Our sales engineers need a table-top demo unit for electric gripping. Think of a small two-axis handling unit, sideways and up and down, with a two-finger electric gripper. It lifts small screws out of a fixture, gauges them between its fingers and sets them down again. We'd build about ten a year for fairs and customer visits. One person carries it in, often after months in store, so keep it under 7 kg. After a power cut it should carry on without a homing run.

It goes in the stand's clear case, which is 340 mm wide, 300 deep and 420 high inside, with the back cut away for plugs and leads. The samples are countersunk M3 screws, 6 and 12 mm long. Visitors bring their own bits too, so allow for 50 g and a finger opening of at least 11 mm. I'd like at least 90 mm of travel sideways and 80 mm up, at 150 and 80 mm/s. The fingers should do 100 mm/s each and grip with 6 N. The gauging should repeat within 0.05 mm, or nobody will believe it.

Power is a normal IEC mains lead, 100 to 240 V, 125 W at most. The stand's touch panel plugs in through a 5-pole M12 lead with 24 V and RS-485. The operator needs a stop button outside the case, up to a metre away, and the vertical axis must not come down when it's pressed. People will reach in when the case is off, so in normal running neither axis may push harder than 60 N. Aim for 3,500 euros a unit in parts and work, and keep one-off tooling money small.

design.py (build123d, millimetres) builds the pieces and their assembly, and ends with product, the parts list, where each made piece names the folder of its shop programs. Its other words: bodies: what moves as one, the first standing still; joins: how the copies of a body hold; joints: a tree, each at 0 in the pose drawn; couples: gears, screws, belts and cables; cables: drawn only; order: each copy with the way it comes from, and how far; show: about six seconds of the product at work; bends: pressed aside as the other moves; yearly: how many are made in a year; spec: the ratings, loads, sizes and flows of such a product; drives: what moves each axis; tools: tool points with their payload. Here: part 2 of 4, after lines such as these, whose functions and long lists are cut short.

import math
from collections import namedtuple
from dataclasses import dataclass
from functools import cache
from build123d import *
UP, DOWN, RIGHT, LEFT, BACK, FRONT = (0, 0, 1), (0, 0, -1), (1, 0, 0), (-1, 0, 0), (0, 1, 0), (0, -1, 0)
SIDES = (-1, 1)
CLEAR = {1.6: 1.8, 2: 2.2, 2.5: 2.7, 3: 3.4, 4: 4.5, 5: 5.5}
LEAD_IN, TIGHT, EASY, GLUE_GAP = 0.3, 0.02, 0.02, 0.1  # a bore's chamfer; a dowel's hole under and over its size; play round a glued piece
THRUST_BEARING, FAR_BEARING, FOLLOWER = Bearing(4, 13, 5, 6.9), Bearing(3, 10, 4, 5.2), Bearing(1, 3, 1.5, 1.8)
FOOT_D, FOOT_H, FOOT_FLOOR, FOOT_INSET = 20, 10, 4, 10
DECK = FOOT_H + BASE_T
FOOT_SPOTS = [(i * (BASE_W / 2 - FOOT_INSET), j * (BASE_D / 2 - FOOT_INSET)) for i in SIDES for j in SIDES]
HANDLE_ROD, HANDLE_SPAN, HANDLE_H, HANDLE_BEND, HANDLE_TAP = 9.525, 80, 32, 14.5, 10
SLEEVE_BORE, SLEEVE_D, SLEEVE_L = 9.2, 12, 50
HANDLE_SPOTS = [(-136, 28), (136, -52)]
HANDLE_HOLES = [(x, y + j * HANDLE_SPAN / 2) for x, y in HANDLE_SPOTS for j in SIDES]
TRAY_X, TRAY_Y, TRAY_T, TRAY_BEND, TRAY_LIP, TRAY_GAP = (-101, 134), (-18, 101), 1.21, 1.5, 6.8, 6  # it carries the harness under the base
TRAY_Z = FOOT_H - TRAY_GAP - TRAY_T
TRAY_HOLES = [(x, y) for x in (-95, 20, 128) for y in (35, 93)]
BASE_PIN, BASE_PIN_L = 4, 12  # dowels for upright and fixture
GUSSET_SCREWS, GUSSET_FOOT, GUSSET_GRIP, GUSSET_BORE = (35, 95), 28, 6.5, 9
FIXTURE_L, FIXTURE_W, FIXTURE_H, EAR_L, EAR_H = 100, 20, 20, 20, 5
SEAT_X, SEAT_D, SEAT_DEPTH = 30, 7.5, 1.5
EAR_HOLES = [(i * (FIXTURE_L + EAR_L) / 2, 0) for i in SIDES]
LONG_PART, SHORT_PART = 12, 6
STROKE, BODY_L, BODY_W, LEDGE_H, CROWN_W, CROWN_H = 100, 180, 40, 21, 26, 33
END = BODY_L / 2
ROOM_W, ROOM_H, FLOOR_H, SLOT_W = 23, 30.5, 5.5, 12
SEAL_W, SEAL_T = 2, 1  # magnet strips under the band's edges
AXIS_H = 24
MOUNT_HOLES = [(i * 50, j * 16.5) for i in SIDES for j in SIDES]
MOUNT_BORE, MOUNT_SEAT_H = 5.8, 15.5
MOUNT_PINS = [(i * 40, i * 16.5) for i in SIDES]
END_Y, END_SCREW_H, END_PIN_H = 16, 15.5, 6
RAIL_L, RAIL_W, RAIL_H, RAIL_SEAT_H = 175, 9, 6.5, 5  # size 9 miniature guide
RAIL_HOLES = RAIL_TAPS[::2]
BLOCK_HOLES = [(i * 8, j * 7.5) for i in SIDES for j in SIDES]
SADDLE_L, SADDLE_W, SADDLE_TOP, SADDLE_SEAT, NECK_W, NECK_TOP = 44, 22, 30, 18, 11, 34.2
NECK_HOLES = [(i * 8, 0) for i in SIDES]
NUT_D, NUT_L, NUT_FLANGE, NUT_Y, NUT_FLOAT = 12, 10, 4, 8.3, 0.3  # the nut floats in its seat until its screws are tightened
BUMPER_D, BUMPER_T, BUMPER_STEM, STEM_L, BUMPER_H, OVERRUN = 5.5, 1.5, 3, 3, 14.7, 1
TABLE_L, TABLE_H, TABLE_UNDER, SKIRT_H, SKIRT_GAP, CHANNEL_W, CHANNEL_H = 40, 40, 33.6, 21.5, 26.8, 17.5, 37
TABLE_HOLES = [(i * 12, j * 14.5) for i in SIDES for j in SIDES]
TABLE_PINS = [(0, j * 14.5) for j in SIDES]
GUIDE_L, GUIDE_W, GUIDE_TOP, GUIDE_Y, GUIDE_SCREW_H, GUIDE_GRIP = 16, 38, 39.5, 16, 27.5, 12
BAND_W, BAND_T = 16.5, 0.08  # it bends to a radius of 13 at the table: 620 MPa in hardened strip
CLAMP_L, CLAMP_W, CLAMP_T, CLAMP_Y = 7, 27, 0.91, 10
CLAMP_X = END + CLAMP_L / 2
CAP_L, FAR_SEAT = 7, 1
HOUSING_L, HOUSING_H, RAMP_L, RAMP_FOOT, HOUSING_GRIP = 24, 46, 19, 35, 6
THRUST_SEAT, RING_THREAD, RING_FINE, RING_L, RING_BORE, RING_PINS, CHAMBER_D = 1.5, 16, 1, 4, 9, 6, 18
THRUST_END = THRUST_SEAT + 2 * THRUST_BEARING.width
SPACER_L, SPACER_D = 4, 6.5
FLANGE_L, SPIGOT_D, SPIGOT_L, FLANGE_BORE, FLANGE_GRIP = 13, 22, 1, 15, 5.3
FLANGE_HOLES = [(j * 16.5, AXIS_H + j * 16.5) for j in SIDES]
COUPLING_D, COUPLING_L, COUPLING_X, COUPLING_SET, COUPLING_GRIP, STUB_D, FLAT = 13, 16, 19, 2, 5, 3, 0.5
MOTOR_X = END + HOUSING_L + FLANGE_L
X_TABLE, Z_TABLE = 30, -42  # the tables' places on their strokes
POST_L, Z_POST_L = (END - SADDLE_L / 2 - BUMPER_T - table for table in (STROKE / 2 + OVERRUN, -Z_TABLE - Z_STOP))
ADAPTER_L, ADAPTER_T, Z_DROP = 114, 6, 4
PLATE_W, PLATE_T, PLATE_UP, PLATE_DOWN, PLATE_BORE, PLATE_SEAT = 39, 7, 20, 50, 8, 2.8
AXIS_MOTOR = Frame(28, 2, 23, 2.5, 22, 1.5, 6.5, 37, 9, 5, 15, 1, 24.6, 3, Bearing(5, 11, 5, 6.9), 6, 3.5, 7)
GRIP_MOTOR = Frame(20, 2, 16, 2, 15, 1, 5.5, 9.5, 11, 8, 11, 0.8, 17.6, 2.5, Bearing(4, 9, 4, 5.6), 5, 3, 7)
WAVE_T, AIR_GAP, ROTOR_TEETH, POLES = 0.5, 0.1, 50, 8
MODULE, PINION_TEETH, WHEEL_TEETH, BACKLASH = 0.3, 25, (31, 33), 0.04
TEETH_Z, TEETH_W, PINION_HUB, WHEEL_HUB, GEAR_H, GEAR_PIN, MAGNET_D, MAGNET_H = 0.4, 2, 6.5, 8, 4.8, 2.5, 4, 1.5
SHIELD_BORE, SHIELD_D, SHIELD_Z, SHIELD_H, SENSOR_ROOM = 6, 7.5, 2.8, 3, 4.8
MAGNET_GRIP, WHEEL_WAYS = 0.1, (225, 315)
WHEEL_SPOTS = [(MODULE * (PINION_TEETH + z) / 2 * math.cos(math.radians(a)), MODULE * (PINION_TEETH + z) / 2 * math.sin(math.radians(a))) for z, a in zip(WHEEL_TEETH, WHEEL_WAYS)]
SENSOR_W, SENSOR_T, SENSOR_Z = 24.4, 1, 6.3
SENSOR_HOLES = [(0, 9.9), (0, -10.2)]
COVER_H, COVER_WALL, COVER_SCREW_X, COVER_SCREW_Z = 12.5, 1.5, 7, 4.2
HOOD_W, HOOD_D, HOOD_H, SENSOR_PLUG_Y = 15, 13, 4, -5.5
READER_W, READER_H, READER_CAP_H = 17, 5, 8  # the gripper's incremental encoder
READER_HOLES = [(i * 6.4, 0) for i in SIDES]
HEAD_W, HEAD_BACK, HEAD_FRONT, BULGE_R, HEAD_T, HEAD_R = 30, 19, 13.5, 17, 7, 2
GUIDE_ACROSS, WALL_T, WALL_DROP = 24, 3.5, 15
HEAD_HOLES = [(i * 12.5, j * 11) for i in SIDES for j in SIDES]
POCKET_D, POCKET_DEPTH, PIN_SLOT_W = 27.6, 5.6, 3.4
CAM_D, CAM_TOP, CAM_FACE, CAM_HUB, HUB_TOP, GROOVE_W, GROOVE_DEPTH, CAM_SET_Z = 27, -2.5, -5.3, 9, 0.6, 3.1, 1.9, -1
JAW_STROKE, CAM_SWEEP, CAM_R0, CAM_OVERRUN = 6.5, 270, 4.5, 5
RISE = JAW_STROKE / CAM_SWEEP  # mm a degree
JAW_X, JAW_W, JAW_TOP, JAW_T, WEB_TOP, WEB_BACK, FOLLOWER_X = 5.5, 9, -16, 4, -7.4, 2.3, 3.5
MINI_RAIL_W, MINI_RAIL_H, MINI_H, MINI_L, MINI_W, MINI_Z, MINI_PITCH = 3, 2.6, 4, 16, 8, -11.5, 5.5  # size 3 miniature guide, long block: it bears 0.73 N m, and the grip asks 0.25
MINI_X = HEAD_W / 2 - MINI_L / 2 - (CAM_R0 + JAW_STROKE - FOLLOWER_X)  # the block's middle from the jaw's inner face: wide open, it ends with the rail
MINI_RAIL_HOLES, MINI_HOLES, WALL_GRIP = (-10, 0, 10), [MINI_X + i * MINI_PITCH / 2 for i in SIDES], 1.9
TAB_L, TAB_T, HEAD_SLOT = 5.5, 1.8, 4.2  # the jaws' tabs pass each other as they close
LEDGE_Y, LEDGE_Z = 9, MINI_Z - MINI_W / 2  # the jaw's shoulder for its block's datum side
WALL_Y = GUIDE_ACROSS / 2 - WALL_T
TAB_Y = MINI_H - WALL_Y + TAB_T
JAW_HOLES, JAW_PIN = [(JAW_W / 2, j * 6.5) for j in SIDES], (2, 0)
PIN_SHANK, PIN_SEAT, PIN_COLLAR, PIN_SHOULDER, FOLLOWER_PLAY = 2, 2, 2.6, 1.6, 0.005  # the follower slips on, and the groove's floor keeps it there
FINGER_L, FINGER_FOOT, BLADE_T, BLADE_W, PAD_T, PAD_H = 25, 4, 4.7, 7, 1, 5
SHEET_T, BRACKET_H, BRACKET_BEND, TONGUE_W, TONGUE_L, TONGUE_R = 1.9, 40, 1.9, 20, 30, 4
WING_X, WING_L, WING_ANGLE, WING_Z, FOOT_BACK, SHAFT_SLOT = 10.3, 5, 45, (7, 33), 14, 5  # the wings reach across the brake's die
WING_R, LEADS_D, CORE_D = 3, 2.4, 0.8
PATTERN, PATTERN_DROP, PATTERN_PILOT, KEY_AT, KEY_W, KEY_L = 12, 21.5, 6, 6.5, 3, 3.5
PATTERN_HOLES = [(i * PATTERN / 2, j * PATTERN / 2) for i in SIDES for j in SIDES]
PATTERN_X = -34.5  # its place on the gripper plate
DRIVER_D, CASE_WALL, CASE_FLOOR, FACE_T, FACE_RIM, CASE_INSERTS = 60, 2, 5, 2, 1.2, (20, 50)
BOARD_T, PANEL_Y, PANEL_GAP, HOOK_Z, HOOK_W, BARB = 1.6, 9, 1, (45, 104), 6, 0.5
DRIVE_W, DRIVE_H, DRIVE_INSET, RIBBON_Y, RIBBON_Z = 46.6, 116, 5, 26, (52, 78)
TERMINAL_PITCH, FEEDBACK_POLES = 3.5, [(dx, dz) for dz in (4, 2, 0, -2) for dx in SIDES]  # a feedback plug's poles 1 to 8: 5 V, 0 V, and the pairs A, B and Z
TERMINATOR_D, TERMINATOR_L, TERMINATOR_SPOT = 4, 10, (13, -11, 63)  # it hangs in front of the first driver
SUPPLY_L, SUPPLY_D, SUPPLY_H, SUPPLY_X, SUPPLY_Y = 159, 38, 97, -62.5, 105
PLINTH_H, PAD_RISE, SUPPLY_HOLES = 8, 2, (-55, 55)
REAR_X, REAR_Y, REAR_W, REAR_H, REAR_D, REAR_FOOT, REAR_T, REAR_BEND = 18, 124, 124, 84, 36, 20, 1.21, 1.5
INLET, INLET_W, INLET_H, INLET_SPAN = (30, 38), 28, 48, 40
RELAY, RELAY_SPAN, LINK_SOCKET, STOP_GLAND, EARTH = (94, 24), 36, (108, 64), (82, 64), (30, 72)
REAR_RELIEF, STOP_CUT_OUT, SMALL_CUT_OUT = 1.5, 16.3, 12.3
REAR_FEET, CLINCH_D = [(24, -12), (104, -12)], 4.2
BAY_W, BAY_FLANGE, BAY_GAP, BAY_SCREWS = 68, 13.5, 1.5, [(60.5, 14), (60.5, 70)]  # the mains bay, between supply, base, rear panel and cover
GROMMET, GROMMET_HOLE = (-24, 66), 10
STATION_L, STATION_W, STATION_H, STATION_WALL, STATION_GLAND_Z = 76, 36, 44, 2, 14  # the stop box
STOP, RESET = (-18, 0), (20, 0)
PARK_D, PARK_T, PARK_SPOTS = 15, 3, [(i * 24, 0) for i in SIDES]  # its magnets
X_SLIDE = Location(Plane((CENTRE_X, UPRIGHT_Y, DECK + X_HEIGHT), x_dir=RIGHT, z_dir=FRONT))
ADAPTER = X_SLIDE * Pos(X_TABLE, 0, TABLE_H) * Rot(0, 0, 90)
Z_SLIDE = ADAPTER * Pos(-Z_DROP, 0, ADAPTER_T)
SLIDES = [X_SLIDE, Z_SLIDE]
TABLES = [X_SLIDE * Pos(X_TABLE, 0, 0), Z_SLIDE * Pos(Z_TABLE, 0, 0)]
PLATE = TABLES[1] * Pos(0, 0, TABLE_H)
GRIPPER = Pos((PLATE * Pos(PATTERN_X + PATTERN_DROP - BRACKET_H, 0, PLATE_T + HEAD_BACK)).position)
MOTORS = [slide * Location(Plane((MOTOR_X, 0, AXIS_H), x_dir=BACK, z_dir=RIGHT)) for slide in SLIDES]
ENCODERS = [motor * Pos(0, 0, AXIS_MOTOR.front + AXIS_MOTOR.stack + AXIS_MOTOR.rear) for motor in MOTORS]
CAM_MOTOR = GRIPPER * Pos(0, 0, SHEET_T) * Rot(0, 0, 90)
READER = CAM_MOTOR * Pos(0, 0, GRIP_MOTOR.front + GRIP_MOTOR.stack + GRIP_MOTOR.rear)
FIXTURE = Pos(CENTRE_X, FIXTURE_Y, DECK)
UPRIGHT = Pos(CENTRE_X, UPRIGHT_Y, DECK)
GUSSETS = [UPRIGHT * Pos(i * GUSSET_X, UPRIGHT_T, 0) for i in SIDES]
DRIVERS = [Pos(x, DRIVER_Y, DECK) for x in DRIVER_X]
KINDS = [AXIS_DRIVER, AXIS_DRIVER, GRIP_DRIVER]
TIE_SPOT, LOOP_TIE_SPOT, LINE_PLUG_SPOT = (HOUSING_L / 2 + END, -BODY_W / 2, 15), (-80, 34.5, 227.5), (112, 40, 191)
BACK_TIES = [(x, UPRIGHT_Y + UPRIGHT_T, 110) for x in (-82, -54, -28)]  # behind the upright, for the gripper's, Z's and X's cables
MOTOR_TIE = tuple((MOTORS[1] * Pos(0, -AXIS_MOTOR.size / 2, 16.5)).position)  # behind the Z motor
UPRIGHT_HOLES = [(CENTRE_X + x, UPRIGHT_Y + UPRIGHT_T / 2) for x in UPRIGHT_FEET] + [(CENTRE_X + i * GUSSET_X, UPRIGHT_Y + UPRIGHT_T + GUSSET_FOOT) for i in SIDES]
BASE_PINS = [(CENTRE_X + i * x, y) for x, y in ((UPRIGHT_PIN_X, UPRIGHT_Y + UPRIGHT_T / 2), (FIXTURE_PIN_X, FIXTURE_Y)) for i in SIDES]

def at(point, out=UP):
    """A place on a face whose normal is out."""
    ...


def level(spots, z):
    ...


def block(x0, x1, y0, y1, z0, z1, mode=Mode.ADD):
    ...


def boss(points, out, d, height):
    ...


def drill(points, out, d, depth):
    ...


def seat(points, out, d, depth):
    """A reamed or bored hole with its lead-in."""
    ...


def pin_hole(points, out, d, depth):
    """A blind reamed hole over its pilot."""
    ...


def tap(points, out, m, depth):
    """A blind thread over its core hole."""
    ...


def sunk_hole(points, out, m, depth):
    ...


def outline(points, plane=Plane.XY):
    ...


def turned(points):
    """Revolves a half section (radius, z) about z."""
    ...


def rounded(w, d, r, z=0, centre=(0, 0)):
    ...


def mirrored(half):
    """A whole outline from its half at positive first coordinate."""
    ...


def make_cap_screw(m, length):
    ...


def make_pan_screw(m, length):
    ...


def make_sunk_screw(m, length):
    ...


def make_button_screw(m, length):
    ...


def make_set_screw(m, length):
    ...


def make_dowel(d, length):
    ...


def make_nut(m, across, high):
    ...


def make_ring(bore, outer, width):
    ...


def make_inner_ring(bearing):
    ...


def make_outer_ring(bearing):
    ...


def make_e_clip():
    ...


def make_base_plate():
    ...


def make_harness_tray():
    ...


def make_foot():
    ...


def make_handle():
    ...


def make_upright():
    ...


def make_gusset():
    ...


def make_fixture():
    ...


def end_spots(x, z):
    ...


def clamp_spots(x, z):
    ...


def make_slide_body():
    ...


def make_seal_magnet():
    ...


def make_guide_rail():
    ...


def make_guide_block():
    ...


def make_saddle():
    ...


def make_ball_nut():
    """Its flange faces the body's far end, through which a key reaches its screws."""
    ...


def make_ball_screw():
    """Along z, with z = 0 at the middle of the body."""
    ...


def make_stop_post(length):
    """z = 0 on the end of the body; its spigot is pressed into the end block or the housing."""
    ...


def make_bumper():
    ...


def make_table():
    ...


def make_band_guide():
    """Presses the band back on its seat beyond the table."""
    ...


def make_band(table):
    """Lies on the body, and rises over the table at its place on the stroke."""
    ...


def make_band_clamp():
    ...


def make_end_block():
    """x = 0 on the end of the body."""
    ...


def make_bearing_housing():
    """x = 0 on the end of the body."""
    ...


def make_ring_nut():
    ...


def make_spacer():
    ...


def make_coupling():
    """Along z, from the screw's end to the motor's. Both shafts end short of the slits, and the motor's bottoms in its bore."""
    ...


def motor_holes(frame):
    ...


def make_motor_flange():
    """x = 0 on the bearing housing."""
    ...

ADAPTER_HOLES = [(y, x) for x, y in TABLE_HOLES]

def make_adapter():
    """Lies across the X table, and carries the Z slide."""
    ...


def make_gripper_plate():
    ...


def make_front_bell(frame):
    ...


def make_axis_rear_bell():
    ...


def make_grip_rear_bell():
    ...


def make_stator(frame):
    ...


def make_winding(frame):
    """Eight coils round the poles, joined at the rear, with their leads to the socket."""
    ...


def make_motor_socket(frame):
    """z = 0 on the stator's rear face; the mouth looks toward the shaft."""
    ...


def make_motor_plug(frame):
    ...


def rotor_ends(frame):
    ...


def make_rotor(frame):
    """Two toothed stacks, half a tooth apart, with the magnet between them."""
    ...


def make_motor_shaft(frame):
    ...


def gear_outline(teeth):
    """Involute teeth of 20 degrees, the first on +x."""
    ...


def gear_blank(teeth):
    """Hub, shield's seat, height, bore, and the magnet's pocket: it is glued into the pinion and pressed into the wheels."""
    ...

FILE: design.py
@cache
def make_gear(teeth):
    hub, neck, high, bore, pocket = gear_blank(teeth)
    with BuildPart() as gear:
        boss([(0, 0, 0)], UP, hub, SHIELD_Z)
        boss([(0, 0, 0)], UP, neck, high)
        extrude(gear_outline(teeth), TEETH_W)
        drill([(0, 0, 0)], DOWN, bore, high)
        drill([(0, 0, GEAR_H)], UP, pocket, MAGNET_H)
        if high > GEAR_H:
            drill([(0, 0, high)], UP, SENSOR_ROOM, high - GEAR_H)
    return gear.part


@cache
def make_magnet_shield():
    return make_ring(SHIELD_BORE, SHIELD_D, SHIELD_H)


def wheel_turn(k):
    """The angle at which a wheel meshes with the pinion as drawn."""
    return WHEEL_WAYS[k] + 180 + (180 + WHEEL_WAYS[k] * PINION_TEETH) / WHEEL_TEETH[k]


@cache
def make_encoder_board():
    with BuildPart() as board:
        extrude(rounded(SENSOR_W, SENSOR_W, 1.5), SENSOR_T)
        drill(level(SENSOR_HOLES, SENSOR_T), UP, CLEAR[1.6], SENSOR_T)
    return board.part


@cache
def make_encoder_plug():
    """JST SH header and plug; z = 0 on the encoder board."""
    with BuildPart() as plug:
        block(-3, 3, -1.45, 1.45, 0, 4.25)
        block(-3.5, 3.5, -1.4, 1.4, 4.25, 6.3)
    return plug.part


@cache
def make_encoder_cover():
    size, wall = AXIS_MOTOR.size, COVER_WALL
    with BuildPart() as cover:
        extrude(rounded(size, size, AXIS_MOTOR.corner), COVER_H)
        chamfer(cover.edges().group_by(Axis.Z)[-1], 1)
        block(-HOOD_W / 2, HOOD_W / 2, -size / 2, HOOD_D - size / 2, COVER_H - 1, COVER_H + HOOD_H)
        extrude(rounded(size - 2 * wall, size - 2 * wall, 0.8), COVER_H - wall, mode=Mode.SUBTRACT)
        block(wall - HOOD_W / 2, HOOD_W / 2 - wall, -size / 2, HOOD_D - size / 2 - wall, SENSOR_Z + 3, COVER_H + HOOD_H - wall, Mode.SUBTRACT)
        for i in SIDES:
            block(i * (COVER_SCREW_X - 1.7), i * (COVER_SCREW_X + 1.7), size / 2 - wall - 0.2, size / 2 - wall, 0, SENSOR_Z - 0.3)
        drill([(i * COVER_SCREW_X, size / 2, COVER_SCREW_Z) for i in SIDES], BACK, CLEAR[2], 2)
    return cover.part


@cache
def make_reader():
    with BuildPart() as reader:
        extrude(rounded(READER_W, READER_W, 2), READER_H)
        block(-6, 6, -READER_W / 2 - 4, 0, 1.2, READER_H)
        drill([(0, 0, 0)], DOWN, 9.6, 3.6)
        drill(level(READER_HOLES, READER_H), UP, CLEAR[1.6], READER_H)
    return reader.part


@cache
def make_code_disc():
    with BuildPart() as disc:
        bore = (STUB_D + GLUE_GAP) / 2
        turned([(bore, 0), (2.5, 0), (2.5, 2.6), (4.5, 2.6), (4.5, 3), (bore, 3)])
    return disc.part


@cache
def make_reader_cap():
    size = GRIP_MOTOR.size
    with BuildPart() as cap:
        extrude(rounded(size, size, GRIP_MOTOR.corner), READER_CAP_H)
        chamfer(cap.edges().group_by(Axis.Z)[-1], 0.6)
        extrude(rounded(READER_W + 0.6, READER_W + 0.6, 2), READER_H, mode=Mode.SUBTRACT)
        block(-6.3, 6.3, -size / 2, 0, 0, READER_H, Mode.SUBTRACT)
        drill(level(READER_HOLES, READER_CAP_H), UP, 2, READER_CAP_H)
        drill(level(READER_HOLES, READER_CAP_H), UP, 3.8, 1.5)
    return cap.part


# Gripper
def head_plan(back):
    """The head from above, with its bulge over the cam."""
    with BuildSketch() as plan:
        Circle(BULGE_R)
        with Locations((0, -BULGE_R)):
            Rectangle(HEAD_W - 2 * HEAD_R, BULGE_R, mode=Mode.INTERSECT)
        with Locations((0, (back - HEAD_FRONT) / 2)):
            RectangleRounded(HEAD_W, back + HEAD_FRONT, HEAD_R)
        fillet(plan.vertices().filter_by(lambda v: abs(v.Y + HEAD_FRONT) < 0.01 and abs(v.X) < HEAD_W / 2 - HEAD_R - 0.1), 4)
    return plan.sketch


def bent_strip(plane, start, heading, runs, thickness, radius):
    """The edge view of a bent sheet: straight runs, and left-hand bends in degrees between them; start lies on the outer face."""
    with BuildSketch(plane) as strip:
        point, way = Vector(start), Vector(heading)
        for k, run in enumerate(runs):
            inward = way.rotate(Axis.Z, 90)
            with BuildLine():
                if k % 2 == 0:
                    Polyline(point, point + way * run, point + way * run + inward * thickness, point + inward * thickness, close=True)
                    point += way * run
                else:
                    centre, first = point + inward * (radius + thickness), math.degrees(math.atan2(-inward.Y, -inward.X))
                    outer, inner = (CenterArc(centre, r, first, run) for r in (radius + thickness, radius))
                    Line(outer @ 0, inner @ 0)
                    Line(outer @ 1, inner @ 1)
                    point, way = outer @ 1, way.rotate(Axis.Z, run)
            make_face()
    return strip.sketch


@cache
def make_gripper_bracket():
    bend = BRACKET_BEND + SHEET_T
    tongue_root, middle = HEAD_BACK - bend, BRACKET_H - PATTERN_DROP
    with BuildPart() as bracket:
        extrude(head_plan(FOOT_BACK), SHEET_T)
        extrude(bent_strip(Plane.YZ, (0, 0), (1, 0), [tongue_root, 90, BRACKET_H - 2 * bend, 90, tongue_root], SHEET_T, BRACKET_BEND), TONGUE_W / 2, both=True)
        extrude(rounded(TONGUE_W, 2 * (TONGUE_L - HEAD_BACK), TONGUE_R, BRACKET_H - SHEET_T), SHEET_T)
        slant = math.radians(WING_ANGLE)
        tip = (WING_X + bend * math.sin(slant) + WING_L * math.cos(slant), HEAD_BACK - bend * (1 - math.cos(slant)) - WING_L * math.sin(slant))
        wings = bent_strip(Plane.XY.offset(WING_Z[0]), tip, (-math.cos(slant), math.sin(slant)), [WING_L, WING_ANGLE, 2 * WING_X, WING_ANGLE, WING_L], SHEET_T, BRACKET_BEND)
        extrude(wings, WING_Z[1] - WING_Z[0], dir=UP)
        fillet(bracket.edges().filter_by(lambda edge: abs(edge.length - SHEET_T) < 0.01 and abs(edge.center().X) > tip[0] - SHEET_T and edge.center().Z > SHEET_T), WING_R)
        drill([(0, 0, 0)], DOWN, GRIP_MOTOR.pilot + 0.1, SHEET_T)
        block(0, HEAD_W, -SHAFT_SLOT / 2, SHAFT_SLOT / 2, 0, SHEET_T, Mode.SUBTRACT)  # the motor slides in from the side
        drill(level(HEAD_HOLES, 0), DOWN, CLEAR[2], SHEET_T)
        sunk_hole(level(motor_holes(GRIP_MOTOR), 0), DOWN, 2, SHEET_T)
        for face in (Plane((0, 0, BRACKET_H), x_dir=FRONT, z_dir=UP), Plane((0, HEAD_BACK, middle), x_dir=UP, z_dir=BACK)):
            with BuildSketch(face):
                Circle((PATTERN_PILOT + EASY) / 2)
                with Locations(*PATTERN_HOLES):
                    Circle(1.5)
                with Locations((KEY_AT, 0)):
                    SlotOverall(KEY_L, KEY_W + EASY)
            extrude(amount=-SHEET_T, mode=Mode.SUBTRACT)
    return bracket.part


@cache
def make_gripper_head():
    with BuildPart() as head:
        extrude(head_plan(HEAD_BACK), -HEAD_T)
        for j in SIDES:
            block(-HEAD_W / 2, HEAD_W / 2, j * WALL_Y, j * GUIDE_ACROSS / 2, -WALL_DROP, -HEAD_T)
            rail_screws = [(x, j * GUIDE_ACROSS / 2, MINI_Z) for x in MINI_RAIL_HOLES]
            drill(rail_screws, (0, j, 0), CLEAR[1.6], WALL_T)
            drill(rail_screws, (0, j, 0), 3.3, WALL_T - WALL_GRIP)
        seat([(0, 0, 0)], UP, POCKET_D, POCKET_DEPTH)
        with BuildSketch():
            with Locations(*[(i * (CAM_R0 + JAW_STROKE / 2), 0) for i in SIDES]):
                SlotCenterToCenter(JAW_STROKE, PIN_SLOT_W)
        extrude(amount=-HEAD_T, mode=Mode.SUBTRACT)
        tap(level(HEAD_HOLES, 0), UP, 2, 4.8)
    return head.part


def spiral(offset=0):
    """Points along the first groove, offset from its middle; it crosses +x at the follower."""
    r_now = JAW_X + FOLLOWER_X
    first, points = (CAM_R0 - r_now) / RISE - CAM_OVERRUN, []
    for step in range(0, CAM_SWEEP + 2 * CAM_OVERRUN + 1, 5):
        angle = first + step
        r = r_now + RISE * angle
        normal = Vector(r, -math.degrees(RISE)).normalized()
        points.append((Vector(r, 0) + normal * offset).rotate(Axis.Z, angle))
    return points


@cache
def make_spiral_cam():
    with BuildPart() as cam:
        turned([(STUB_D / 2, CAM_FACE), (CAM_D / 2, CAM_FACE), (CAM_D / 2, CAM_TOP), (CAM_HUB / 2, CAM_TOP), (CAM_HUB / 2, HUB_TOP), (STUB_D / 2, HUB_TOP)])
        for turn in (0, 180):
            with BuildSketch(Plane.XY.offset(CAM_FACE).rotated((0, 0, turn))):
                with BuildLine():
                    outer, inner = Spline(*spiral(GROOVE_W / 2)), Spline(*spiral(-GROOVE_W / 2))
                    TangentArc(outer @ 1, inner @ 1, tangent=outer % 1)
                    TangentArc(outer @ 0, inner @ 0, tangent=-(outer % 0))
                make_face()
            extrude(amount=GROOVE_DEPTH, dir=UP, mode=Mode.SUBTRACT)
        drill([(CAM_HUB / 2, 0, CAM_SET_Z)], RIGHT, 2, CAM_HUB / 2)
    return cam.part


@cache
def make_jaw_rail():
    """On the front wall."""
    with BuildPart() as rail:
        block(-HEAD_W / 2, HEAD_W / 2, -WALL_Y, MINI_RAIL_H - WALL_Y, MINI_Z - MINI_RAIL_W / 2, MINI_Z + MINI_RAIL_W / 2)
        for k in SIDES:
            block(-HEAD_W / 2, HEAD_W / 2, 1.5 - WALL_Y, 2.1 - WALL_Y, MINI_Z + k * 1.2, MINI_Z + k * MINI_RAIL_W, Mode.SUBTRACT)
        drill([(x, -WALL_Y, MINI_Z) for x in MINI_RAIL_HOLES], FRONT, 1.6, MINI_RAIL_H)
    return rail.part


@cache
def make_jaw_block():
    """x = 0 at the jaw's inner face."""
    x0, x1, half = MINI_X - MINI_L / 2, MINI_X + MINI_L / 2, MINI_RAIL_W / 2 + 0.03
    with BuildPart() as carriage:
        block(x0, x1, 1 - WALL_Y, MINI_H - WALL_Y, MINI_Z - MINI_W / 2, MINI_Z + MINI_W / 2)
        block(x0, x1, -WALL_Y, MINI_RAIL_H + 0.05 - WALL_Y, MINI_Z - half, MINI_Z + half, Mode.SUBTRACT)
        for k in SIDES:
            block(x0, x1, 1.53 - WALL_Y, 2.07 - WALL_Y, MINI_Z + k * 1.23, MINI_Z + k * half)
        drill([(x, MINI_H - WALL_Y, MINI_Z) for x in MINI_HOLES], BACK, 2, MINI_H - MINI_RAIL_H)
    return carriage.part


@cache
def make_jaw():
    """x = 0 at its inner face."""
    with BuildPart() as jaw:
        block(0, JAW_W, -GUIDE_ACROSS / 2, GUIDE_ACROSS / 2, JAW_TOP - JAW_T, JAW_TOP)
        block(0, JAW_W, MINI_H - WALL_Y, WEB_BACK, JAW_TOP, WEB_TOP)
        block(-TAB_L, 0, MINI_H - WALL_Y, TAB_Y, LEDGE_Z, WEB_TOP)
        block(0, JAW_W, -LEDGE_Y, MINI_H - WALL_Y, JAW_TOP, LEDGE_Z)
        with BuildSketch(Plane.XZ.offset(-TAB_Y)):
            with Locations((0, MINI_Z)):
                SlotCenterToCenter(2 * MINI_HOLES[1], HEAD_SLOT)
        extrude(amount=WALL_Y, dir=BACK, mode=Mode.SUBTRACT)
        drill([(x, TAB_Y, MINI_Z) for x in MINI_HOLES], BACK, CLEAR[2], TAB_T)
        seat([(FOLLOWER_X, 0, WEB_TOP)], UP, PIN_SHANK, WEB_TOP - MINI_Z)
        drill(level(JAW_HOLES, JAW_TOP - JAW_T), DOWN, 3, JAW_T + LEDGE_Z - JAW_TOP)
        pin_hole(level([JAW_PIN], JAW_TOP - JAW_T), DOWN, 2, 3)
    return jaw.part


@cache
def make_follower_pin():
    """z as in the gripper."""
    r, journal, foot, shoulder = (PIN_SHANK + TIGHT) / 2, (FOLLOWER.bore - FOLLOWER_PLAY) / 2, WEB_TOP - PIN_SEAT, CAM_FACE - 0.1
    with BuildPart() as pin:
        turned([(0, foot), (r - 0.2, foot), (r, foot + 0.3), (r, WEB_TOP), (PIN_COLLAR / 2, WEB_TOP), (PIN_COLLAR / 2, shoulder - 0.5), (PIN_SHOULDER / 2, shoulder), (journal, shoulder),
                (journal, shoulder + FOLLOWER.width), (0, shoulder + FOLLOWER.width)])
    return pin.part


@cache
def make_finger():
    """z = 0 on the jaw, x = 0 at the jaw's inner face."""
    with BuildPart() as finger:
        block(0, JAW_W, -GUIDE_ACROSS / 2, GUIDE_ACROSS / 2, -FINGER_FOOT, 0)
        blade = [(0, 0), (0, PAD_H + 2 * PAD_T - FINGER_L), (-PAD_T, PAD_H - FINGER_L), (-PAD_T, -FINGER_L), (BLADE_T - 3, -FINGER_L), (BLADE_T, 4 - FINGER_L), (BLADE_T, 0)]
        extrude(outline(blade, Plane.XZ), BLADE_W / 2, both=True)
        drill(level(JAW_HOLES, 0), UP, CLEAR[3], FINGER_FOOT)
        pin_hole(level([JAW_PIN], 0), UP, 2 + EASY, 3.5)
    return finger.part


# Cable ties
@cache
def make_motor_tie():
    """Straps the leads of motor and encoder to the sockets' side of the stator."""
    size, middle = GRIP_MOTOR.size, (0, -LEADS_D / 2)
    with BuildPart() as tie:
        extrude(rounded(size + 1.6, size + LEADS_D + 1.6, GRIP_MOTOR.corner + 0.8, centre=middle), 2.5)
        block(size / 2 - 4, size / 2 - 0.5, -size / 2 - LEADS_D - 3.5, -size / 2 - LEADS_D, 0, 2.5)
        extrude(rounded(size, size + LEADS_D, GRIP_MOTOR.corner, centre=middle), 2.5, mode=Mode.SUBTRACT)
    return tie.part


def tie_loop():
    """Round two cables that run along z, side by side in y."""
    with BuildSketch() as loop:
        SlotOverall(14.6, 8.4, rotation=90)
        with Locations((5.7, -3)):
            Rectangle(5, 5)
        SlotOverall(12.6, 6.4, rotation=90, mode=Mode.SUBTRACT)
    extrude(loop.sketch, 2, both=True)


@cache
def make_loop_tie():
    with BuildPart() as tie:
        tie_loop()
    return tie.part


TIE_OUT = 8


@cache
def make_tie_mount():
    with BuildPart() as mount:
        tie_loop()
        extrude(outline([(-TIE_OUT, -9), (1.5 - TIE_OUT, -9), (-3.4, -3), (-3.4, 3), (1.5 - TIE_OUT, 9), (-TIE_OUT, 9)], Plane.XZ), 7, both=True)
    return mount.part


# Drivers
def drive_x(driver):
    """The drive board's underside."""
    return DRIVE_INSET - driver.w / 2 - BOARD_T


def panel_size(driver):
    """Width and height of the panel board, and the height of its middle."""
    return driver.w - 2 * (CASE_WALL + PANEL_GAP), driver.h - CASE_FLOOR - CASE_WALL - 2 * PANEL_GAP, (driver.h + CASE_FLOOR - CASE_WALL) / 2


@cache
def make_driver_case(driver):
    half, inner, top = driver.w / 2, driver.w / 2 - CASE_WALL, driver.h - CASE_WALL
    with BuildPart() as case:
        block(-half, half, 0, DRIVER_D, 0, driver.h)
        fillet(case.edges().filter_by(Axis.Y).group_by(Axis.Z)[-1], 2)
        block(-inner, inner, 0, DRIVER_D - CASE_WALL, CASE_FLOOR, top, Mode.SUBTRACT)
        block(FACE_RIM - half, half - FACE_RIM, 0, FACE_T, FACE_RIM, driver.h - FACE_RIM, Mode.SUBTRACT)
        x, foot = drive_x(driver), CASE_FLOOR + 1
        for z0, z1 in ((CASE_FLOOR, foot + 2), (foot + DRIVE_H - 2, top)):  # card guides
            block(-inner, x + BOARD_T + 1.8, PANEL_Y + 5, DRIVER_D - CASE_WALL, z0, z1)
        block(x - 0.3, x + BOARD_T + 0.3, 0, DRIVER_D - CASE_WALL, foot, foot + DRIVE_H + 0.6, Mode.SUBTRACT)
        for z in HOOK_Z:
            block(-half, half, PANEL_Y - 2, PANEL_Y + 0.5, z - HOOK_W / 2 - 0.3, z + HOOK_W / 2 + 0.3, Mode.SUBTRACT)
        with Locations(*[(0, y, z) for y in (30, 36, 42, 48) for z in (28, 100)]):  # vents
            Box(driver.w, 2.5, 24, mode=Mode.SUBTRACT)
        drill([(0, y, 0) for y in CASE_INSERTS], DOWN, 4, CASE_FLOOR)
    return case.part


@cache
def make_driver_face(driver):
    half, inner = driver.w / 2 - FACE_RIM - 0.2, driver.w / 2 - CASE_WALL - 0.1
    with BuildPart() as face:
        block(-half, half, 0, FACE_T, FACE_RIM + 0.2, driver.h - FACE_RIM - 0.2)
        boss([(x, FACE_T, z) for x, z in driver.posts], BACK, 5, PANEL_Y - FACE_T)
        drill([(x, PANEL_Y, z) for x, z in driver.posts], BACK, 1.7, 6.5)
        for i in SIDES:
            hook = [(inner - 1, FACE_T), (inner, FACE_T), (inner, PANEL_Y - 1.9), (inner + 0.1 + BARB, PANEL_Y - 1.9), (inner - 0.2, PANEL_Y - 0.2), (inner - 1, PANEL_Y - 0.2)]
            for z in HOOK_Z:
                extrude(outline([(i * x, y) for x, y in hook], Plane.XY.offset(z)), HOOK_W / 2, both=True)
        for kind, ports in driver.ports.items():
            for port in ports:
                if kind in ("key", "lamp"):
                    drill([(port.x, 0, port.z)], FRONT, port.w + 0.6, FACE_T)
                else:
                    with Locations((port.x, 0, port.z)):
                        Box(port.w + 0.6, 2 * FACE_T, port.h + 0.6, mode=Mode.SUBTRACT)
    return face.part


@cache
def make_panel_board(driver):
    """Its parts face +z; y is the height in the driver."""
    w, h, middle = panel_size(driver)
    with BuildPart() as board:
        extrude(rounded(w, h, 1, centre=(0, middle)), BOARD_T)
        drill(level(driver.posts, BOARD_T), UP, 2.4, BOARD_T)
    return board.part


@cache
def make_drive_board():
    with BuildPart() as board:
        extrude(rounded(DRIVE_W, DRIVE_H, 1), BOARD_T)
    return board.part


def port_body(port, w, h):
    """The housing of a part on the panel board, from the board at z = 0 to its front."""
    top = PANEL_Y + port.proud
    block(-w / 2, w / 2, -h / 2, h / 2, 0, top)
    return top


@cache
def make_terminal(port):
    """A pluggable screw terminal, its poles along y."""
    w, h = sorted((port.w, port.h))
    with BuildPart() as terminal:
        top = port_body(port, w, h)
        poles = [TERMINAL_PITCH * (k - (port.poles - 1) / 2) for k in range(port.poles)]
        with Locations(*[(-1, y, top) for y in poles]):
            Box(3, 2.6, 3, mode=Mode.SUBTRACT)
        drill([(w / 2, y, top - 3.5) for y in poles], RIGHT, 2.6, 1.5)
    return terminal.part


@cache
def make_plug(port):
    """A keyed wire-to-board header with its plug."""
    with BuildPart() as plug:
        top = port_body(port, port.w, port.h)
        with Locations(*[(0, 2 * (k - (port.poles - 1) / 2), top) for k in range(port.poles)]):
            Box(port.w - 2, 1.3, 2, mode=Mode.SUBTRACT)
    return plug.part


@cache
def make_socket(port):
    """An open shrouded socket with a key slot."""
    with BuildPart() as socket:
        top = port_body(port, port.w, port.h)
        block(1 - port.w / 2, port.w / 2 - 1, 1 - port.h / 2, port.h / 2 - 1, 3, top, Mode.SUBTRACT)
        block(-port.w / 2, 0, -1.5, 1.5, 5, top, Mode.SUBTRACT)
    return socket.part


@cache
def make_header_pins(port):
    with BuildPart() as pins:
        block(-2.5, 2.5, -1.27 * port.poles, 1.27 * port.poles, 3, 3.4)
        with Locations((0, 0, 6.3)), GridLocations(2.54, 2.54, 2, port.poles):
            Box(0.64, 0.64, 6)
    return pins.part


@cache
def make_display(port):
    with BuildPart() as display:
        top = port_body(port, port.w, port.h)
        with Locations((0, 0, top)), GridLocations(7.4, 0, port.poles, 1):
            with Locations((0, -4), (0, 0), (0, 4)):
                Box(3.2, 0.8, 0.6, mode=Mode.SUBTRACT)
            with GridLocations(4.4, 4, 2, 2):
                Box(0.8, 3, 0.6, mode=Mode.SUBTRACT)
    return display.part


@cache
def make_key(port):
    with BuildPart() as key:
        block(-3, 3, -3, 3, 0, 3.5)
        boss([(0, 0, 0)], UP, port.w, PANEL_Y + port.proud)
    return key.part


@cache
def make_selector(port):
    with BuildPart() as selector:
        top = port_body(port, port.w, port.h)
        drill([(0, 0, top)], UP, port.w - 2, 0.6)
        block(-0.4, 0.4, -1.4, 1.4, top - 1.6, top, Mode.SUBTRACT)
    return selector.part


@cache
def make_lamp(port):
    with BuildPart() as lamp:
        boss([(0, 0, 0)], UP, port.w, PANEL_Y + port.proud)
        fillet(lamp.edges().sort_by(Axis.Z)[-1], 1.2)
    return lamp.part


def on_panel(k, kind):
    """The places of a kind of part on a driver's panel board."""
    return [DRIVERS[k] * Location(Plane((port.x, PANEL_Y, port.z), x_dir=RIGHT, z_dir=FRONT)) for port in KINDS[k].ports[kind]]


# Supply and rear panel
@cache
def make_plinth():
    with BuildPart() as plinth:
        block(-SUPPLY_L / 2, SUPPLY_L / 2, -SUPPLY_D / 2, SUPPLY_D / 2, 0, PLINTH_H)
        boss([(x, 0, PLINTH_H) for x in SUPPLY_HOLES], UP, 24, PAD_RISE)
        extrude(rounded(80, SUPPLY_D - 10, 7), PLINTH_H, mode=Mode.SUBTRACT)  # saves weight
        drill([(x, 0, 0) for x in SUPPLY_HOLES], DOWN, CLEAR[3], PLINTH_H + PAD_RISE)
    return plinth.part


@cache
def make_supply():
    x1, y1 = SUPPLY_L / 2, SUPPLY_D / 2
    with BuildPart() as supply:
        block(-x1, x1, -y1, y1, 0, SUPPLY_H)
        block(-x1 + 1, x1 - 15, 1 - y1, y1 - 1, SUPPLY_H - 12, SUPPLY_H - 1, Mode.SUBTRACT)
        with Locations((-7, 0, SUPPLY_H)), GridLocations(7, 7, 20, 5):
            Cylinder(2.3, 3, mode=Mode.SUBTRACT)
        block(x1 - 13, x1, -y1 + 16, y1, 2, SUPPLY_H - 2, Mode.SUBTRACT)
        with Locations(*[(x1 - 6.5, -1.5, 14 + 9.5 * k) for k in range(8)]):  # barriers between the terminals
            Box(13, 3, 1.2)
        drill([(x, 0, 0) for x in SUPPLY_HOLES], DOWN, 3, 5)
    return supply.part


@cache
def make_terminal_cover():
    """Keeps fingers off the supply's terminals; the leads pass between the barriers under it."""
    x1, y1 = SUPPLY_L / 2, SUPPLY_D / 2
    with BuildPart() as cover:
        block(x1 - 13, x1, 0, y1, 2, SUPPLY_H - 2)
        block(x1 - 13, x1 - 1, 0, y1 - 1, 2, SUPPLY_H - 2, Mode.SUBTRACT)
    return cover.part


def inlet_screws(y):
    return [(INLET[0] + i * INLET_SPAN / 2, y, INLET[1]) for i in SIDES]


def bay_screws(y):
    return [(x, y, z) for x, z in BAY_SCREWS]


def relay_screws(y):
    return [(RELAY[0] + i * RELAY_SPAN / 2, y, RELAY[1]) for i in SIDES]

@cache
def make_rear_panel():
    """The wall's outer face lies in y = 0, and its flanges point forward."""
    bend, relief = REAR_BEND + REAR_T, REAR_RELIEF
    with BuildPart() as panel:
        channel = bent_strip(Plane.YZ, (-REAR_FOOT, 0), (1, 0), [REAR_FOOT - bend, 90, REAR_H - 2 * bend, 90, REAR_D - bend], REAR_T, REAR_BEND)
        extrude(channel, REAR_W - bend - relief, dir=RIGHT)
        side = bent_strip(Plane.XY.offset(bend + relief), (REAR_W, -REAR_D), (0, 1), [REAR_D - bend, 90, 10], REAR_T, REAR_BEND)
        extrude(side, REAR_H - 2 * (bend + relief), dir=UP)
        with Locations((INLET[0], 0, INLET[1])):
            Box(INLET_W, 2 * REAR_T, INLET_H, mode=Mode.SUBTRACT)
        drill(inlet_screws(0) + relay_screws(0) + bay_screws(0), BACK, CLEAR[3], REAR_T)
        drill([(x, 0, z) for x, z in (LINK_SOCKET, STOP_GLAND)], BACK, SMALL_CUT_OUT, REAR_T)
        drill([(EARTH[0], 0, EARTH[1])], BACK, CLEAR[4], REAR_T)
        drill(level(REAR_FEET, 0), DOWN, CLINCH_D, REAR_T)
    return panel.part


@cache
def make_mains_cover():
    """Front wall, partition and flange."""
    bend, deep, corner = REAR_BEND + REAR_T, REAR_D - REAR_T, REAR_BEND + BAY_GAP
    with BuildPart() as cover:
        walls = bent_strip(Plane.XY.offset(BAY_GAP), (0, -REAR_D), (1, 0), [BAY_W - bend, 90, deep - 2 * bend - REAR_RELIEF], REAR_T, REAR_BEND)
        extrude(walls, REAR_H - 2 * BAY_GAP, dir=UP)
        flange = bent_strip(Plane.XY.offset(corner), (BAY_W, -REAR_T - bend - 10), (0, 1), [10, 90, BAY_FLANGE - bend], REAR_T, REAR_BEND)
        extrude(flange, REAR_H - 2 * corner, dir=UP)
        drill(bay_screws(-REAR_T), BACK, CLINCH_D, REAR_T)
        drill([(BAY_W, *GROMMET)], RIGHT, GROMMET_HOLE, REAR_T)
    return cover.part


@cache
def make_grommet():
    r = GROMMET_HOLE / 2
    with BuildPart() as grommet:
        turned([(r - 2, 1.5), (r + 1, 1.5), (r + 1, 0), (r, 0), (r, -REAR_T), (r + 1, -REAR_T), (r + 1, -REAR_T - 1.5), (r - 2, -REAR_T - 1.5)])
    return grommet.part


@cache
def make_gland():
    with BuildPart() as gland:
        turned([(0, -8), (6, -8), (6, 5.5), (8.35, 5.5), (8.35, 16), (7.95, 17), (6, 22), (0, 22)])
        with BuildSketch():
            RegularPolygon(7.5, 6, major_radius=False)
        extrude(amount=3.5)
        drill([(0, 0, 22)], UP, 6, 30)
    return gland.part


@cache
def make_stop_box():
    wall = STATION_WALL
    with BuildPart() as station:
        extrude(rounded(STATION_L, STATION_W, 4, wall), STATION_H - wall)
        fillet(station.edges().group_by(Axis.Z)[-1], 2)
        extrude(rounded(STATION_L - 2 * wall, STATION_W - 2 * wall, 2), STATION_H - wall, mode=Mode.SUBTRACT)
        boss([(0, STATION_W / 2, STATION_GLAND_Z)], FRONT, 18, 8)
        drill([(0, STATION_W / 2, STATION_GLAND_Z)], BACK, 12, 8)
        drill(level([STOP], STATION_H), UP, STOP_CUT_OUT, wall)
        drill(level([RESET], STATION_H), UP, SMALL_CUT_OUT, wall)
    return station.part


@cache
def make_stop_box_foot():
    wall = STATION_WALL
    with BuildPart() as foot:
        extrude(rounded(STATION_L, STATION_W, 4), wall)
        extrude(rounded(STATION_L - 2 * wall, STATION_W - 2 * wall, 2), 2 * wall)
        drill(level(PARK_SPOTS, 0), DOWN, PARK_D + GLUE_GAP, PARK_T)
    return foot.part


@cache
def make_inlet():
    """IEC 60320 C14 inlet with switch and fuse drawer; its flange lies on y = 0."""
    with BuildPart() as inlet:
        block(-INLET_SPAN / 2 - 4, INLET_SPAN / 2 + 4, 0, 3, -INLET_H / 2 - 2, INLET_H / 2 + 2)
        block(0.3 - INLET_W / 2, INLET_W / 2 - 0.3, -22, 0, 0.3 - INLET_H / 2, INLET_H / 2 - 0.3)
        extrude(outline(mirrored([(12, -21), (12, -9), (7.5, -4.5)]), Plane.XZ.offset(-3)), 16, dir=FRONT, mode=Mode.SUBTRACT)
        block(-9, 9, 3, 6, 9, 21)
        drill([(i * INLET_SPAN / 2, 3, 0) for i in SIDES], BACK, CLEAR[3], 3)
    return inlet.part


@cache
def make_relay():
    with BuildPart() as relay:
        block(-RELAY_SPAN / 2 - 4, RELAY_SPAN / 2 + 4, -2, 0, -5, 5)
        block(-13, 13, -18, 0, -11, 22)
        drill([(i * RELAY_SPAN / 2, 0, 0) for i in SIDES], BACK, CLEAR[3], 2)
    return relay.part


@cache
def make_stop_button():
    with BuildPart() as button:
        turned([(0, -28), (7, -28), (7, -12), (8, -12), (8, 0), (10, 0), (10, 5), (6, 5), (6, 10), (14.5, 10), (14.5, 16), (10, 20), (0, 21)])
    return button.part


@cache
def make_reset_button():
    with BuildPart() as button:
        turned([(0, -18), (5, -18), (5, -10), (6, -10), (6, 0), (7.5, 0), (7.5, 2), (4.5, 2), (4.5, 4.5), (0, 4.5)])
    return button.part


@cache
def make_link_socket():
    """M12 panel socket, A-coded."""
    with BuildPart() as socket:
        turned([(0, -14), (5, -14), (5, -10), (6, -10), (6, 0), (8.5, 0), (8.5, 3), (6, 3), (6, 11), (4.2, 11), (4.2, 3), (0, 3)])
    return socket.part


@cache
def make_line_plug():
    """The X encoder's lead meets its extension here."""
    with BuildPart() as plug:
        block(-8, 8, -4, 4, -5, 5)
        fillet(plug.edges().filter_by(Axis.Y), 1.5)
    return plug.part


@cache
def make_terminator():
    """Both leads enter its sleeve at z = 0."""
    with BuildPart() as terminator:
        boss([(0, 0, 0)], DOWN, TERMINATOR_D, TERMINATOR_L)
        fillet(terminator.edges().sort_by(Axis.Z)[0], 1.5)
    return terminator.part


# Places that several copies share
AXIAL = Location(Plane((0, 0, AXIS_H), x_dir=DOWN, z_dir=RIGHT))  # z along a slide's screw
SPINDLES = [slide * AXIAL for slide in SLIDES]
THRUST_SPOTS = [END + THRUST_SEAT + k * THRUST_BEARING.width for k in range(2)]
STOP_SPOTS = [(slide * at((i * END, 0, BUMPER_H), (-i, 0, 0)), Z_POST_L if (k, i) == (1, -1) else POST_L) for k, slide in enumerate(SLIDES) for i in SIDES]
FAR_SPOT = -END - FAR_SEAT - FAR_BEARING.width
PANELS = [driver * Location(Plane((0, PANEL_Y + BOARD_T, 0), x_dir=RIGHT, z_dir=FRONT)) for driver in DRIVERS]
TIE = Pos((Z_SLIDE * Pos(TIE_SPOT)).position) * Pos(TIE_OUT, 0, 0)
RELIEFS = [Pos(spot) * Rot(0, 0, 90) * Pos(TIE_OUT, 0, 0) for spot in (MOTOR_TIE, *BACK_TIES)]
LOOP_TIE = Location(Plane(LOOP_TIE_SPOT, x_dir=(6, 7, 0), z_dir=(-7, 6, -3)))
LINE_PLUG = Pos(LINE_PLUG_SPOT)
TERMINATOR = DRIVERS[0] * Pos(TERMINATOR_SPOT)


def bearing_spots(frame):
    z0, z1 = rotor_ends(frame)
    return [Pos(0, 0, z0 - frame.bearing.width), Pos(0, 0, z1)]


def stack_end(frame):
    return Pos(0, 0, frame.front + frame.stack)


if __name__ == "__main__":
    big, small = AXIS_MOTOR, GRIP_MOTOR
    assembly = Compound(children=[
        Pos(0, 0, FOOT_H) * make_base_plate(),  # Base plate-1
        *[Pos(x, y, 0) * make_foot() for x, y in FOOT_SPOTS],  # Foot
        *[at(p, DOWN) * make_pan_screw(4, 10) for p in level(FOOT_SPOTS, FOOT_H - FOOT_FLOOR)],  # Foot screw
        *[Pos(x, y, DECK) * make_handle() for x, y in HANDLE_SPOTS],  # Handle
        *[at((x, y - SLEEVE_L / 2, DECK + HANDLE_H), BACK) * make_ring(SLEEVE_BORE, SLEEVE_D, SLEEVE_L) for x, y in HANDLE_SPOTS],  # Handle sleeve
        *[at(p, DOWN) * make_cap_screw(5, 14) for p in level(HANDLE_HOLES, FOOT_H)],  # Handle screw
        *[at(p) * make_dowel(BASE_PIN, BASE_PIN_L) for p in level(BASE_PINS, DECK - BASE_PIN_L / 2)],  # Base pin
        Pos(0, 0, TRAY_Z) * make_harness_tray(),  # Harness tray-1
        *[at(p, DOWN) * make_ring(3.2, 6, TRAY_GAP) for p in level(TRAY_HOLES, FOOT_H)],  # Tray spacer
        *[at(p, DOWN) * make_button_screw(3, 12) for p in level(TRAY_HOLES, TRAY_Z)],  # Tray screw
        UPRIGHT * make_upright(),  # Upright-1
        *[place * make_gusset() for place in GUSSETS],  # Gusset
        *[place * at((0, GUSSET_GRIP, z), BACK) * make_cap_screw(4, 12) for place in GUSSETS for z in GUSSET_SCREWS],  # Gusset screw
        *[at(p, DOWN) * make_cap_screw(5, 16) for p in level(UPRIGHT_HOLES, FOOT_H)],  # Upright screw
        FIXTURE * make_fixture(),  # Fixture-1
        *[FIXTURE * at(p) * make_cap_screw(4, 10) for p in level(EAR_HOLES, EAR_H)],  # Fixture screw
        FIXTURE * at((-SEAT_X, 0, FIXTURE_H - SEAT_DEPTH), DOWN) * make_sunk_screw(3, LONG_PART),  # Long workpiece-1
        FIXTURE * at((SEAT_X, 0, FIXTURE_H - SEAT_DEPTH), DOWN) * make_sunk_screw(3, SHORT_PART),  # Short workpiece-1

        *[slide * make_slide_body() for slide in SLIDES],  # Slide body
        *[slide * Pos(0, j * (SLOT_W + SEAL_W) / 2, CROWN_H - SEAL_T) * make_seal_magnet() for slide in SLIDES for j in SIDES],  # Seal magnet
        *[slide * at(p) * make_cap_screw(3, 20) for slide in SLIDES for p in level(MOUNT_HOLES, MOUNT_SEAT_H)],  # Mounting screw
        *[slide * at(p) * make_dowel(3, 8) for slide in SLIDES for p in level(MOUNT_PINS, -4)],  # Mounting pin
        *[slide * Pos(0, 0, RAIL_SEAT_H) * make_guide_rail() for slide in SLIDES],  # Guide rail
        *[slide * at(p, DOWN) * make_sunk_screw(4, 10) for slide in SLIDES for p in level(RAIL_HOLES, 0)],  # Rail screw
        *[table * make_guide_block() for table in TABLES],  # Guide block
        *[table * make_saddle() for table in TABLES],  # Saddle
        *[table * at(p) * make_cap_screw(3, 6) for table in TABLES for p in level(BLOCK_HOLES, SADDLE_SEAT)],  # Saddle screw
        SPINDLES[0] * make_ball_screw(),  # X ball screw-1
        SPINDLES[1] * make_ball_screw(),  # Z ball screw-1
        TABLES[0] * make_ball_nut(),  # X ball nut-1
        TABLES[1] * make_ball_nut(),  # Z ball nut-1
        *[table * at((-SADDLE_L / 2 - NUT_FLANGE, j * NUT_Y, AXIS_H), LEFT) * make_cap_screw(2.5, 8) for table in TABLES for j in SIDES],  # Nut screw
        *[slide * at(p, (i, 0, 0)) * make_dowel(3, 8) for slide in SLIDES for i in SIDES for p in end_spots(i * (END - 4), END_PIN_H)],  # End pin
        *[place * make_stop_post(POST_L) for place, length in STOP_SPOTS if length == POST_L],  # Stop post
        *[place * make_stop_post(Z_POST_L) for place, length in STOP_SPOTS if length == Z_POST_L],  # Z stop post
        *[place * Pos(0, 0, length) * make_bumper() for place, length in STOP_SPOTS],  # Bumper
        *[slide * Pos(-END, 0, 0) * make_end_block() for slide in SLIDES],  # End block
        *[slide * at(p, LEFT) * make_cap_screw(3, 10) for slide in SLIDES for p in end_spots(3 - END - CAP_L, END_SCREW_H)],  # End block screw
        *[spindle * Pos(0, 0, FAR_SPOT) * make_outer_ring(FAR_BEARING) for spindle in SPINDLES],  # Far bearing outer ring
        *[spindle * Pos(0, 0, FAR_SPOT) * make_inner_ring(FAR_BEARING) for spindle in SPINDLES],  # Far bearing inner ring
        *[spindle * Pos(0, 0, FAR_SPOT - 0.6) * Rot(0, 0, 180) * make_e_clip() for spindle in SPINDLES],  # Screw clip
        *[slide * Pos(END, 0, 0) * make_bearing_housing() for slide in SLIDES],  # Bearing housing
        *[slide * at(p, RIGHT) * make_cap_screw(3, 12) for slide in SLIDES for p in end_spots(END + HOUSING_GRIP, END_SCREW_H)],  # Housing screw
        *[spindle * Pos(0, 0, z) * make_outer_ring(THRUST_BEARING) for spindle in SPINDLES for z in THRUST_SPOTS],  # Thrust bearing outer ring
        *[spindle * Pos(0, 0, z) * make_inner_ring(THRUST_BEARING) for spindle in SPINDLES for z in THRUST_SPOTS],  # Thrust bearing inner ring
        *[spindle * Pos(0, 0, END + THRUST_END) * make_ring_nut() for spindle in SPINDLES],  # Ring nut
        *[spindle * Pos(0, 0, END + THRUST_END) * make_spacer() for spindle in SPINDLES],  # Bearing spacer
        *[spindle * Pos(0, 0, END + THRUST_END + SPACER_L) * make_nut(4, 7, 3.2) for spindle in SPINDLES],  # Lock nut
        *[spindle * Pos(0, 0, END + COUPLING_X) * make_coupling() for spindle in SPINDLES],  # Coupling
        *[spindle * at((STUB_D / 2 - FLAT + 4, 0, END + COUPLING_X + COUPLING_SET), RIGHT) * make_set_screw(2.5, 4) for spindle in SPINDLES],  # Spindle set screw
        *[spindle * at((big.bearing.bore / 2 - FLAT + 4, 0, END + COUPLING_X + COUPLING_L - COUPLING_SET), RIGHT) * make_set_screw(2.5, 4) for spindle in SPINDLES],  # Shaft set screw
        *[slide * Pos(END + HOUSING_L, 0, 0) * make_motor_flange() for slide in SLIDES],  # Motor flange
        *[slide * at((MOTOR_X, y, z), RIGHT) * make_cap_screw(3, 20) for slide in SLIDES for y, z in FLANGE_HOLES],  # Flange screw
        *[motor * at(p, DOWN) * make_cap_screw(2.5, 8) for motor in MOTORS for p in level(motor_holes(big), -FLANGE_GRIP)],  # Motor mounting screw
        *[table * make_table() for table in TABLES],  # Table
        *[table * at(p) * make_sunk_screw(3, 8) for table in TABLES for p in level(NECK_HOLES, CHANNEL_H)],  # Table screw
        *[table * at(p) * make_dowel(3, 8) for table in TABLES for p in level(TABLE_PINS, TABLE_H - 4)],  # Table pin
        *[table * Rot(0, 0, turn) * make_band_guide() for table in TABLES for turn in (180, 0)],  # Band guide
        *[table * at((i * (TABLE_L / 2 + GUIDE_GRIP), j * GUIDE_Y, GUIDE_SCREW_H), (i, 0, 0)) * make_cap_screw(2, 16) for table in TABLES for i in SIDES for j in SIDES],  # Guide screw
        X_SLIDE * make_band(X_TABLE),  # X dust band-1
        Z_SLIDE * make_band(Z_TABLE),  # Z dust band-1
        *[slide * Pos(i * CLAMP_X, 0, CROWN_H + BAND_T) * make_band_clamp() for slide in SLIDES for i in SIDES],  # Band clamp
        *[slide * at(p) * make_pan_screw(2.5, 5) for slide in SLIDES for i in SIDES for p in clamp_spots(i * CLAMP_X, CROWN_H + BAND_T + CLAMP_T)],  # Clamp screw

        *[motor * make_front_bell(big) for motor in MOTORS],  # Motor front bell
        *[motor * Pos(0, 0, big.front) * make_stator(big) for motor in MOTORS],  # Motor stator
        *[motor * Pos(0, 0, big.front) * make_winding(big) for motor in MOTORS],  # Motor winding
        *[motor * stack_end(big) * make_motor_socket(big) for motor in MOTORS],  # Motor socket
        *[motor * stack_end(big) * make_motor_plug(big) for motor in MOTORS],  # Motor plug
        *[motor * stack_end(big) * make_axis_rear_bell() for motor in MOTORS],  # Motor rear bell
        *[motor * stack_end(big) * at(p) * make_pan_screw(2.5, 45) for motor in MOTORS for p in level(motor_holes(big), big.notch)],  # Motor tie screw
        *[motor * make_motor_shaft(big) for motor in MOTORS],  # Motor shaft
        *[motor * make_rotor(big) for motor in MOTORS],  # Motor rotor
        *[motor * spot * make_outer_ring(big.bearing) for motor in MOTORS for spot in bearing_spots(big)],  # Motor bearing outer ring
        *[motor * spot * make_inner_ring(big.bearing) for motor in MOTORS for spot in bearing_spots(big)],  # Motor bearing inner ring
        *[motor * bearing_spots(big)[1] * Pos(0, 0, big.bearing.width) * make_ring(8.8, 10.8, WAVE_T) for motor in MOTORS],  # Motor wave washer
        *[encoder * make_gear(PINION_TEETH) for encoder in ENCODERS],  # Encoder pinion
        *[encoder * Pos(WHEEL_SPOTS[0]) * Rot(0, 0, wheel_turn(0)) * make_gear(WHEEL_TEETH[0]) for encoder in ENCODERS],  # Small encoder wheel
        *[encoder * Pos(WHEEL_SPOTS[1]) * Rot(0, 0, wheel_turn(1)) * make_gear(WHEEL_TEETH[1]) for encoder in ENCODERS],  # Large encoder wheel
        *[encoder * at(p) * make_dowel(GEAR_PIN, 6) for encoder in ENCODERS for p in level(WHEEL_SPOTS, -3.5)],  # Wheel pin
        *[encoder * Pos(0, 0, GEAR_H - MAGNET_H) * make_dowel(MAGNET_D, MAGNET_H) for encoder in ENCODERS],  # Pinion magnet
        *[encoder * at(p) * make_dowel(MAGNET_D, MAGNET_H) for encoder in ENCODERS for p in level(WHEEL_SPOTS, GEAR_H - MAGNET_H)],  # Wheel magnet
        *[encoder * at(p) * make_magnet_shield() for encoder in ENCODERS for p in level([*WHEEL_SPOTS, (0, 0)], SHIELD_Z)],  # Magnet shield
        *[encoder * Pos(0, 0, SENSOR_Z) * make_encoder_board() for encoder in ENCODERS],  # Encoder board
        *[encoder * Pos(0, SENSOR_PLUG_Y, SENSOR_Z + SENSOR_T) * make_encoder_plug() for encoder in ENCODERS],  # Encoder plug
        *[encoder * at(p) * make_pan_screw(1.6, 4) for encoder in ENCODERS for p in level(SENSOR_HOLES, SENSOR_Z + SENSOR_T)],  # Encoder board screw
        *[encoder * make_encoder_cover() for encoder in ENCODERS],  # Encoder cover
        *[encoder * at((i * COVER_SCREW_X, big.size / 2, COVER_SCREW_Z), BACK) * make_pan_screw(1.6, 5) for encoder in ENCODERS for i in SIDES],  # Cover screw

        ADAPTER * make_adapter(),  # Adapter-1
        *[ADAPTER * at(p) * make_sunk_screw(4, 12) for p in level(ADAPTER_HOLES, ADAPTER_T)],  # Adapter screw
        PLATE * make_gripper_plate(),  # Gripper plate-1
        *[PLATE * at(p) * make_cap_screw(4, 8) for p in level(TABLE_HOLES, PLATE_SEAT)],  # Plate screw
        PLATE * Pos(PATTERN_X, 0, PLATE_T + SHEET_T - 8) * make_dowel(PATTERN_PILOT, 8),  # Pilot pin-1
        PLATE * Pos(PATTERN_X + KEY_AT, 0, PLATE_T + SHEET_T - 8) * make_dowel(KEY_W, 8),  # Key pin-1
        *[PLATE * at((PATTERN_X + x, y, 3.2), DOWN) * make_cap_screw(3, 6) for x, y in PATTERN_HOLES],  # Bracket screw

        GRIPPER * make_gripper_bracket(),  # Gripper bracket-1
        GRIPPER * Pos(PATTERN / 2, -PATTERN / 2, BRACKET_H) * make_ring(3.2, 7, 0.5),  # Earth washer-1
        GRIPPER * Pos(PATTERN / 2, -PATTERN / 2, BRACKET_H + 0.5) * make_cap_screw(3, 4),  # Gripper earth screw-1
        CAM_MOTOR * make_front_bell(small),  # Gripper front bell-1
        CAM_MOTOR * Pos(0, 0, small.front) * make_stator(small),  # Gripper stator-1
        CAM_MOTOR * Pos(0, 0, small.front) * make_winding(small),  # Gripper winding-1
        CAM_MOTOR * stack_end(small) * make_motor_socket(small),  # Gripper socket-1
        CAM_MOTOR * stack_end(small) * make_motor_plug(small),  # Gripper plug-1
        CAM_MOTOR * stack_end(small) * make_grip_rear_bell(),  # Gripper rear bell-1
        *[CAM_MOTOR * stack_end(small) * at(p) * make_pan_screw(2, 20) for p in level(motor_holes(small), small.notch)],  # Gripper tie screw
        CAM_MOTOR * make_motor_shaft(small),  # Gripper shaft-1
        CAM_MOTOR * make_rotor(small),  # Gripper rotor-1
        *[CAM_MOTOR * spot * make_outer_ring(small.bearing) for spot in bearing_spots(small)],  # Gripper bearing outer ring
        *[CAM_MOTOR * spot * make_inner_ring(small.bearing) for spot in bearing_spots(small)],  # Gripper bearing inner ring
        CAM_MOTOR * bearing_spots(small)[1] * Pos(0, 0, small.bearing.width) * make_ring(6.8, 8.8, WAVE_T),  # Gripper wave washer-1
        CAM_MOTOR * Pos(0, 0, small.front + 2) * make_motor_tie(),  # Motor cable tie-1
        READER * make_reader(),  # Encoder reader-1
        READER * make_code_disc(),  # Code disc-1
